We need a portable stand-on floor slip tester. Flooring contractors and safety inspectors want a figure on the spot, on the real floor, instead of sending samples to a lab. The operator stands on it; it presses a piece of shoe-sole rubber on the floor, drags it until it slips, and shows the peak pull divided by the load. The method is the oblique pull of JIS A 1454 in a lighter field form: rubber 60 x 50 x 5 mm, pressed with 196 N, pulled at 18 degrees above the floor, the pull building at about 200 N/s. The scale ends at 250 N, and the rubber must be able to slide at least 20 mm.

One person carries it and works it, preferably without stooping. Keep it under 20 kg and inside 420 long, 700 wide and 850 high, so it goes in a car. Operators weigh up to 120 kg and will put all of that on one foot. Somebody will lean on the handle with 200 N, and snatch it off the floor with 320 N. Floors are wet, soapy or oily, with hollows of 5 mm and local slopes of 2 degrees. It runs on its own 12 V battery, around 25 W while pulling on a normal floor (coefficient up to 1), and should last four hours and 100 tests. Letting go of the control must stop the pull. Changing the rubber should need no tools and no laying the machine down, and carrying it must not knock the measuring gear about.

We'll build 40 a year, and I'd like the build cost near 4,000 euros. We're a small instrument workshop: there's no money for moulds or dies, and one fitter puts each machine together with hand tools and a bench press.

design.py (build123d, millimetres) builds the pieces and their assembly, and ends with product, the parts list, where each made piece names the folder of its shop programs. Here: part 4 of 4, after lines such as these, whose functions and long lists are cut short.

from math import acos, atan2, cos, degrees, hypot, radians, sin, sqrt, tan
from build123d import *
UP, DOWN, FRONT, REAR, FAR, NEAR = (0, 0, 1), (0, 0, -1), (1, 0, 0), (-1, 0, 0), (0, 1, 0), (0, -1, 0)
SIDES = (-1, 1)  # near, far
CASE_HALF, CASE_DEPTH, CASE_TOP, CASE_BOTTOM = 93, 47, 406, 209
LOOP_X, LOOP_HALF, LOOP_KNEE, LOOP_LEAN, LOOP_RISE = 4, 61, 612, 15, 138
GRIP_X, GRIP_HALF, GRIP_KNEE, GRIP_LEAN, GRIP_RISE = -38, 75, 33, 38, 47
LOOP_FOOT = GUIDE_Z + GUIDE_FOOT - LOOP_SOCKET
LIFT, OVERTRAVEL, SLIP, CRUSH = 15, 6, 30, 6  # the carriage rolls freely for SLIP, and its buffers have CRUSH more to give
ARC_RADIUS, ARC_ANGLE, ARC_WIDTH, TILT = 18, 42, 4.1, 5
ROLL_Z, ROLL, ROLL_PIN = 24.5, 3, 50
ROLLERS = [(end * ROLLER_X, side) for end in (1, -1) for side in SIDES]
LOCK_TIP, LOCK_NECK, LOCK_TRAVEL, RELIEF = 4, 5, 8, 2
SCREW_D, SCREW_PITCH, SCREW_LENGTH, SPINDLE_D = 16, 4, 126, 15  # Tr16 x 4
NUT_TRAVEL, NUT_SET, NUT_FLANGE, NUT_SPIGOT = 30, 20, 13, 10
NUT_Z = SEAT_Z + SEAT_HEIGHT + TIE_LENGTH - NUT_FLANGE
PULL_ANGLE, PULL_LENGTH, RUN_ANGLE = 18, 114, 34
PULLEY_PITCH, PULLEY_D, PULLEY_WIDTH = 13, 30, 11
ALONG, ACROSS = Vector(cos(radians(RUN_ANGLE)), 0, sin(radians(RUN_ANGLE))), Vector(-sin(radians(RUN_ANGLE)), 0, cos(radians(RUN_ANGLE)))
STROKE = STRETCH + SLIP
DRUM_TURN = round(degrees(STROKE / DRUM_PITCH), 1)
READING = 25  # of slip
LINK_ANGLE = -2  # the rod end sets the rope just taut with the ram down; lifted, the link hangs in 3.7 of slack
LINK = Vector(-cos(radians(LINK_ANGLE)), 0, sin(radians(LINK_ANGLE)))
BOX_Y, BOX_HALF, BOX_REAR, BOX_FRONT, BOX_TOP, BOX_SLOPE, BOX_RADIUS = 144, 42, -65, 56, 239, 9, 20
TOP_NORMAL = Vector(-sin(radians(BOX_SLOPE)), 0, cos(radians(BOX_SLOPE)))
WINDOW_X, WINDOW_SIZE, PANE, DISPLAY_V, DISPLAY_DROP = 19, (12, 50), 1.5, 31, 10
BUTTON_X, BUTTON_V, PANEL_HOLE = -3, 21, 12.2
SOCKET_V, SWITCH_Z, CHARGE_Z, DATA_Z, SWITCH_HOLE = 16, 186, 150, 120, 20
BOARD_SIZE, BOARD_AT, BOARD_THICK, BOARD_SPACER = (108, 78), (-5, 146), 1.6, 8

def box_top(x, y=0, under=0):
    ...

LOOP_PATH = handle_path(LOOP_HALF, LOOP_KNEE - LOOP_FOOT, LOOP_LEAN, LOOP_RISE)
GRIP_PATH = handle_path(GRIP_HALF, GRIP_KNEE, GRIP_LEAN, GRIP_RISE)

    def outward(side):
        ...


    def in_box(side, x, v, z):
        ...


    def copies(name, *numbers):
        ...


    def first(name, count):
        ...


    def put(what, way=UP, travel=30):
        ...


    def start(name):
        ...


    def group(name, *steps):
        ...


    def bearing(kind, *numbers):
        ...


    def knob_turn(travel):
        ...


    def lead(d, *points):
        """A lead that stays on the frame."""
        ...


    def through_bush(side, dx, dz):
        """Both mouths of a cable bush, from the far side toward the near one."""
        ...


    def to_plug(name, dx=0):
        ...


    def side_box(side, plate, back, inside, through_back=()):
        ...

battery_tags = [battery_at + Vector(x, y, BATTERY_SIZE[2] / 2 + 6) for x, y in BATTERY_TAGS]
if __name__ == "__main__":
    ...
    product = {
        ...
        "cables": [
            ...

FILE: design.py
            lead(2, (battery_tags[1], UP), ((-36, 132, 200), UP), *through_bush(1, -3.8, 1.6), *through_bush(-1, -3.8, 1.6), ((-35, -142, 206), DOWN), *to_plug("J1", -2)),
            lead(4, (in_box(-1, BOX_REAR + 22, SOCKET_V, SWITCH_Z), FRONT), ((-30, -152, 176), DOWN), *to_plug("J2")),
            lead(3, (in_box(-1, BOX_REAR + 19, SOCKET_V, CHARGE_Z), FRONT), ((-38, -146, 160), FAR), *to_plug("J3")),
            lead(3, (in_box(-1, BOX_REAR + 19, SOCKET_V, DATA_Z), FRONT), ((-38, -146, 121), FAR), *to_plug("J9")),
            lead(3, (box_top(WINDOW_X, -BOX_Y, DISPLAY_DROP + BOARD_THICK + 7), -TOP_NORMAL), ((22, -146, 200), DOWN), *to_plug("J6")),
            *[lead(1.3, (box_top(BUTTON_X, end * BUTTON_V + 2.5 * tag - BOX_Y, 23), -TOP_NORMAL), ((7 + 2 * end + tag, -146 + 4 * end, 198), DOWN), *to_plug("J7", 2 * end + tag)) for end in SIDES for tag in SIDES],
        ],
        "order": [
            start("Guide block"), put(copies("Keeper"), DOWN), put(first("Keeper screw", 2), DOWN),
            put(first("Wiper", 2), UP, 110), put(first("Ball bush", 2), UP, 110), put(first("Bush spacer", 2), UP, 80), put(copies("Ball bush", 3, 4), UP, 40),
            put(copies("Keeper", 2)), put(copies("Keeper screw", 3, 4)),
            put(copies("Cable clip", 2), REAR), put(copies("Washer", 2), REAR), put(copies("Clip screw", 2), REAR),
            group("near hanger", start("Near drum cheek"), put(bearing("Drum", 1), FAR)),
            group("far hanger", start("Far drum cheek"), put(bearing("Drum", 2), NEAR)),
            group("winch", start("Drum"), put(copies("Rope nipple"), DOWN), put(["@near hanger"], NEAR), put(["@far hanger"], FAR),
                  put(copies("Shaft key"), DOWN), put(copies("Coupling"), FAR), put(copies("Set screw")), put(copies("Coupling disc"), FAR)),
            put(["@winch"], DOWN), put(first("Hanger screw", 4), UP, 40),
            group("gear motor", {"put": ["Gearbox-1", "Motor-1", "Motor shaft-1"]}, put(copies("Shaft key", 2), DOWN), put(copies("Coupling", 2), NEAR), put(copies("Set screw", 2))),
            group("motor", start("Motor plate"), put(["@gear motor"], FAR, 40), put(first("Motor screw", 4), NEAR)),
            put(["@motor"], FAR, 60), put(copies("Hanger screw", 5, 6), UP, 40),
            group("drive shuttle", start("Shuttle-1"), put(copies("Sensor magnet"), NEAR), put(copies("Rope stop"), -ALONG)),
            group("pull shuttle", start("Shuttle-2"), put(copies("Sensor magnet", 2), NEAR), put(copies("Rope stop", 2), ALONG)),
            group("sheave", start("Pulley"), put(bearing("Roller", 5), FAR)),
            group("pulley stand", start("Pulley cheek-1"), put(["Pulley pin-1", *first("Rope guard", 3)], FAR), put(copies("Bearing spacer", 5), FAR), put(["@sheave"], FAR), put(copies("Bearing spacer", 6), FAR), put(copies("Pulley cheek", 2), FAR)),
            group("spring tube", start("Spring tube"), put(["@pull shuttle"], ALONG, 80), put(copies("Home spring"), ALONG, 70), put(copies("Series spring"), -ALONG, 140), put(["@drive shuttle"], -ALONG, 40),
                  put(copies("Sensor clamp"), -ALONG), put(copies("Sensor clamp", 2), ALONG, 50), put(first("Clamp screw", 2), FAR), put(first("Reed sensor", 2), NEAR), put(first("Sensor nut", 2), NEAR),
                  put(["@pulley stand"], -ALONG), put(copies("Tube screw", 1, 2), NEAR), put(copies("Tube screw", 5, 6), FAR)),
            put(["@spring tube"], -ALONG), put(copies("Tube screw", 3, 4), NEAR), put(copies("Tube screw", 7, 8), FAR),
            group("gimbal", start("Rocker"), put(first("Sample magnet", 4), DOWN), put(copies("Carrier")), put(first("Pitch pin", 2), NEAR, 40)),
            group("link", start("Load cell"), put(copies("Rope terminal"), LINK), put(copies("Cell nut"), -LINK), put(["Rod end-1", "Rod end ball-1"], -LINK)),
            group("carriage", start("Carriage"), put(["@gimbal"], DOWN), put(copies("Roll pin"), FRONT, 65), put(["@link"], REAR), put(copies("Eye pin"), NEAR),
                  *[put(copies("Buffer stud", k) + copies("Buffer", k), REAR, 12) for k in (1, 2)],
                  *[step for k, (x, side) in enumerate(ROLLERS, 1) for step in (put(copies("Bearing spacer", k), outward(side)), put(bearing("Roller", k), outward(side)), put(copies("Roller screw", k), outward(side)))]),
            group("ram", start("Lower crosshead"), put(first("Guide rod", 2)), put(first("Lower rod screw", 2), DOWN), put(copies("Return pin"), DOWN), put(copies("Pressure plate"), DOWN), put(first("Track screw", 4), DOWN),
                  put(["@carriage"], DOWN), put(copies("Side lip", 1), NEAR), put(copies("Side lip", 2), FAR), put(first("Lip screw", 2), NEAR), put(copies("Lip screw", 3, 4), FAR),
                  put(copies("Return plunger"), FRONT, 65), put(copies("Return spring"), FRONT, 60), put(copies("Spring plug"), FRONT)),
            put(["@ram"], DOWN, 140), put(copies("Upper crosshead")), put(first("Upper rod screw", 2)), put(copies("Ram cell")),
            # A hand press closes the spring over a mandrel while the tie screws go in
            group("cage", start("Spring seat"), put(copies("Load spring")), put(copies("Load nut")), put(first("Tie screw", 2), UP, 95)),
            put(["@cage"]), put(copies("Seat screw"), UP, 100),
            group("stand", start("Lock stand"), put(copies("Lock pin"), UP, 55), put(copies("Stop screw"), REAR), put(["Detent body-1", "Detent ball-1"], REAR), put(copies("Ball knob"))),
            group("base", start("Base plate"), put(first("Tail foot", 2), DOWN), put(copies("Buffer block")), put(first("Block screw", 2), DOWN)),
            put(["@base"], DOWN, 60), put(first("Pulley screw", 4), DOWN),
            {"put": ["@stand"], "path": [[0, 0, 5], [50, 0, 0]]}, put(first("Stand screw", 2)), put(copies("Stand foot screw"), DOWN),
            group("near cheek", start("Near cheek"), put(copies("Cable clip"), FAR), put(copies("Washer"), FAR), put(copies("Clip screw"), FAR)),
            put(["@near cheek"], NEAR), put(copies("Far cheek"), FAR, 80), put(first("Cheek dowel", 2), DOWN), put(first("Base screw", 4), DOWN),
            put(first("Cheek screw", 2), NEAR), put(copies("Cheek screw", 3, 4), FAR),
            group("column", start("Top plate"), put(copies("Column")), put(first("Column screw", 4), DOWN), put(copies("Rating plate"), FRONT), put(copies("Short grip")), put(first("Grip screw", 2), DOWN)),
            put(["@column"], UP, 100), put(copies("Cheek screw", 5, 6), NEAR), put(copies("Cheek screw", 7, 8), FAR), put(copies("Pointer"), REAR),
            group("cap", start("Column cap"), put(copies("Thrust bush"), DOWN)),
            group("spindle", start("Load screw"), put(["@cap"], UP, 90), put(copies("Circlip"), UP, 70)),
            {"put": ["@spindle"], "path": [[0, 0, 52], [0, 0, 105]], "lead": SCREW_PITCH, "at": [0, 0, NUT_Z]},
            put(first("Cap screw", 4)), put(copies("Load knob")), put(copies("Knob pin"), NEAR, 40),
            put(copies("Loop handle"), UP, 180), put(first("Loop screw", 2), REAR, 40), put(copies("Warning plate")),
            put(copies("Front spacer"), FRONT), put(copies("Front plate"), FRONT), put(first("Front screw", 4) + copies("Middle screw"), FRONT, 45),
            put(first("Edge screw", 2), NEAR), put(copies("Edge screw", 3, 4), FAR),
            group("cover", start("Rear cover"), put(first("Clinch nut", 2), DOWN)), put(["@cover"], REAR), put(first("Cover screw", 4), REAR), put(first("Eave screw", 2)),
            group("hood 1", start("Readout hood"), put(copies("Box wall", 1), NEAR), put(copies("Post", 1), REAR), put(copies("Scuff plate", 1), NEAR), put(first("Display standoff", 2), TOP_NORMAL), put(copies("Window pane"), -TOP_NORMAL), put(copies("Display"), -TOP_NORMAL), put(first("Display screw", 2), -TOP_NORMAL),
                  *[step for k in (1, 2) for step in (put(copies("Button body", k) + copies("Button", k), TOP_NORMAL), put(copies("Button nut", k), -TOP_NORMAL))]),
            group("hood 2", start("Battery hood"), put(copies("Box wall", 2), FAR), put(copies("Post", 2), REAR), put(copies("Scuff plate", 2), FAR)),
            group("back", start("Readout back"), put(["Power switch-1", "Switch rocker-1"], REAR), put(["Charge socket-1", "Data socket-1"], REAR), put(first("Panel nut", 2), FRONT)),
            group("door", start("Battery door"), put(copies("Fuse holder"), REAR, 40), put(copies("Panel nut", 3), FRONT, 40), put(copies("Battery cushion"), FRONT)),
            *side_box(-1, "Readout plate", "@back", [put(first("Board spacer", 4), NEAR), put(copies("Main board"), NEAR), put(first("Board screw", 4), NEAR)]),
            *side_box(1, "Battery plate", "@door", [put(copies("Battery strap"), FAR), put(copies("Washer", 3, 4), FAR), put(first("Strap screw", 2), FAR)], [put(copies("Battery"), REAR, 120)]),
            {"put": first("Cable tie", 2), "in_place": "tied"},
            group("sample", start("Sample plate"), put(copies("Sample rubber"), DOWN)), {"put": ["@sample"], "path": [[0, 52, 0], [130, 0, 0]]},  # with the tester standing
        ],
        "show": [
            {"move": {"carriage lock": LOCK_TRAVEL, "pitch": TILT - 1, "roll": ROLL - 1}, "seconds": 0.5},  # unlocked, once for all the tests
            {"move": {"pitch": 0, "roll": 0}, "seconds": 0.3},
            {"move": {"load knob": knob_turn(LIFT), "link": PULL_ANGLE - LINK_ANGLE}, "seconds": 1, "steady": True},  # the sample lands
            {"move": {"load knob": knob_turn(NUT_SET)}, "seconds": 0.4},  # 196 N
            {"move": {"run button": 1.5}, "seconds": 0.2},
            {"move": {"drum": DRUM_TURN * READING / SLIP, "carriage": READING, "link": 23 - LINK_ANGLE, "pulley": degrees(READING / PULLEY_PITCH)}, "seconds": 1.6, "steady": True},
            {"move": {"drum": 0, "link": -1 - LINK_ANGLE}, "seconds": 1.3, "steady": True},  # paid out, with the sample still on the floor
            {"move": {"run button": 0}, "seconds": 0.2},
            {"move": {"load knob": 0}, "seconds": 1.1},
            {"move": {"carriage": 0, "link": 0, "pulley": 0}, "seconds": 0.4},  # by the return spring
        ],
        "carries": [{"on": ["Sole tread-1", "Heel tread-1"], "newtons": 1200}],
        "spec": {
            "grams": 15000,
            "volts": 12,
            "watts": 25,
            "work": [{"drive": "drum", "by": "motor", "out": "drive shuttle", "travel": STROKE, "newtons": 250, "rated": 4500}],  # the end of the scale, at the motor's peak
            "loads": [
                {"on": "Loop handle-1", "newtons": 200, "way": list(FRONT), "at": [LOOP_X + LOOP_PATH[2][0], 0, LOOP_FOOT + LOOP_PATH[2][2]]},
                {"on": "Short grip-1", "newtons": 320, "way": list(UP), "at": [GRIP_X + GRIP_PATH[2][0], 0, CASE_TOP + GRIP_PATH[2][2]]},  # snatched up
                {"joint": "carriage lock", "newtons": 150},
                {"joint": "load knob", "newton_metres": 4},
            ],
        },
    }
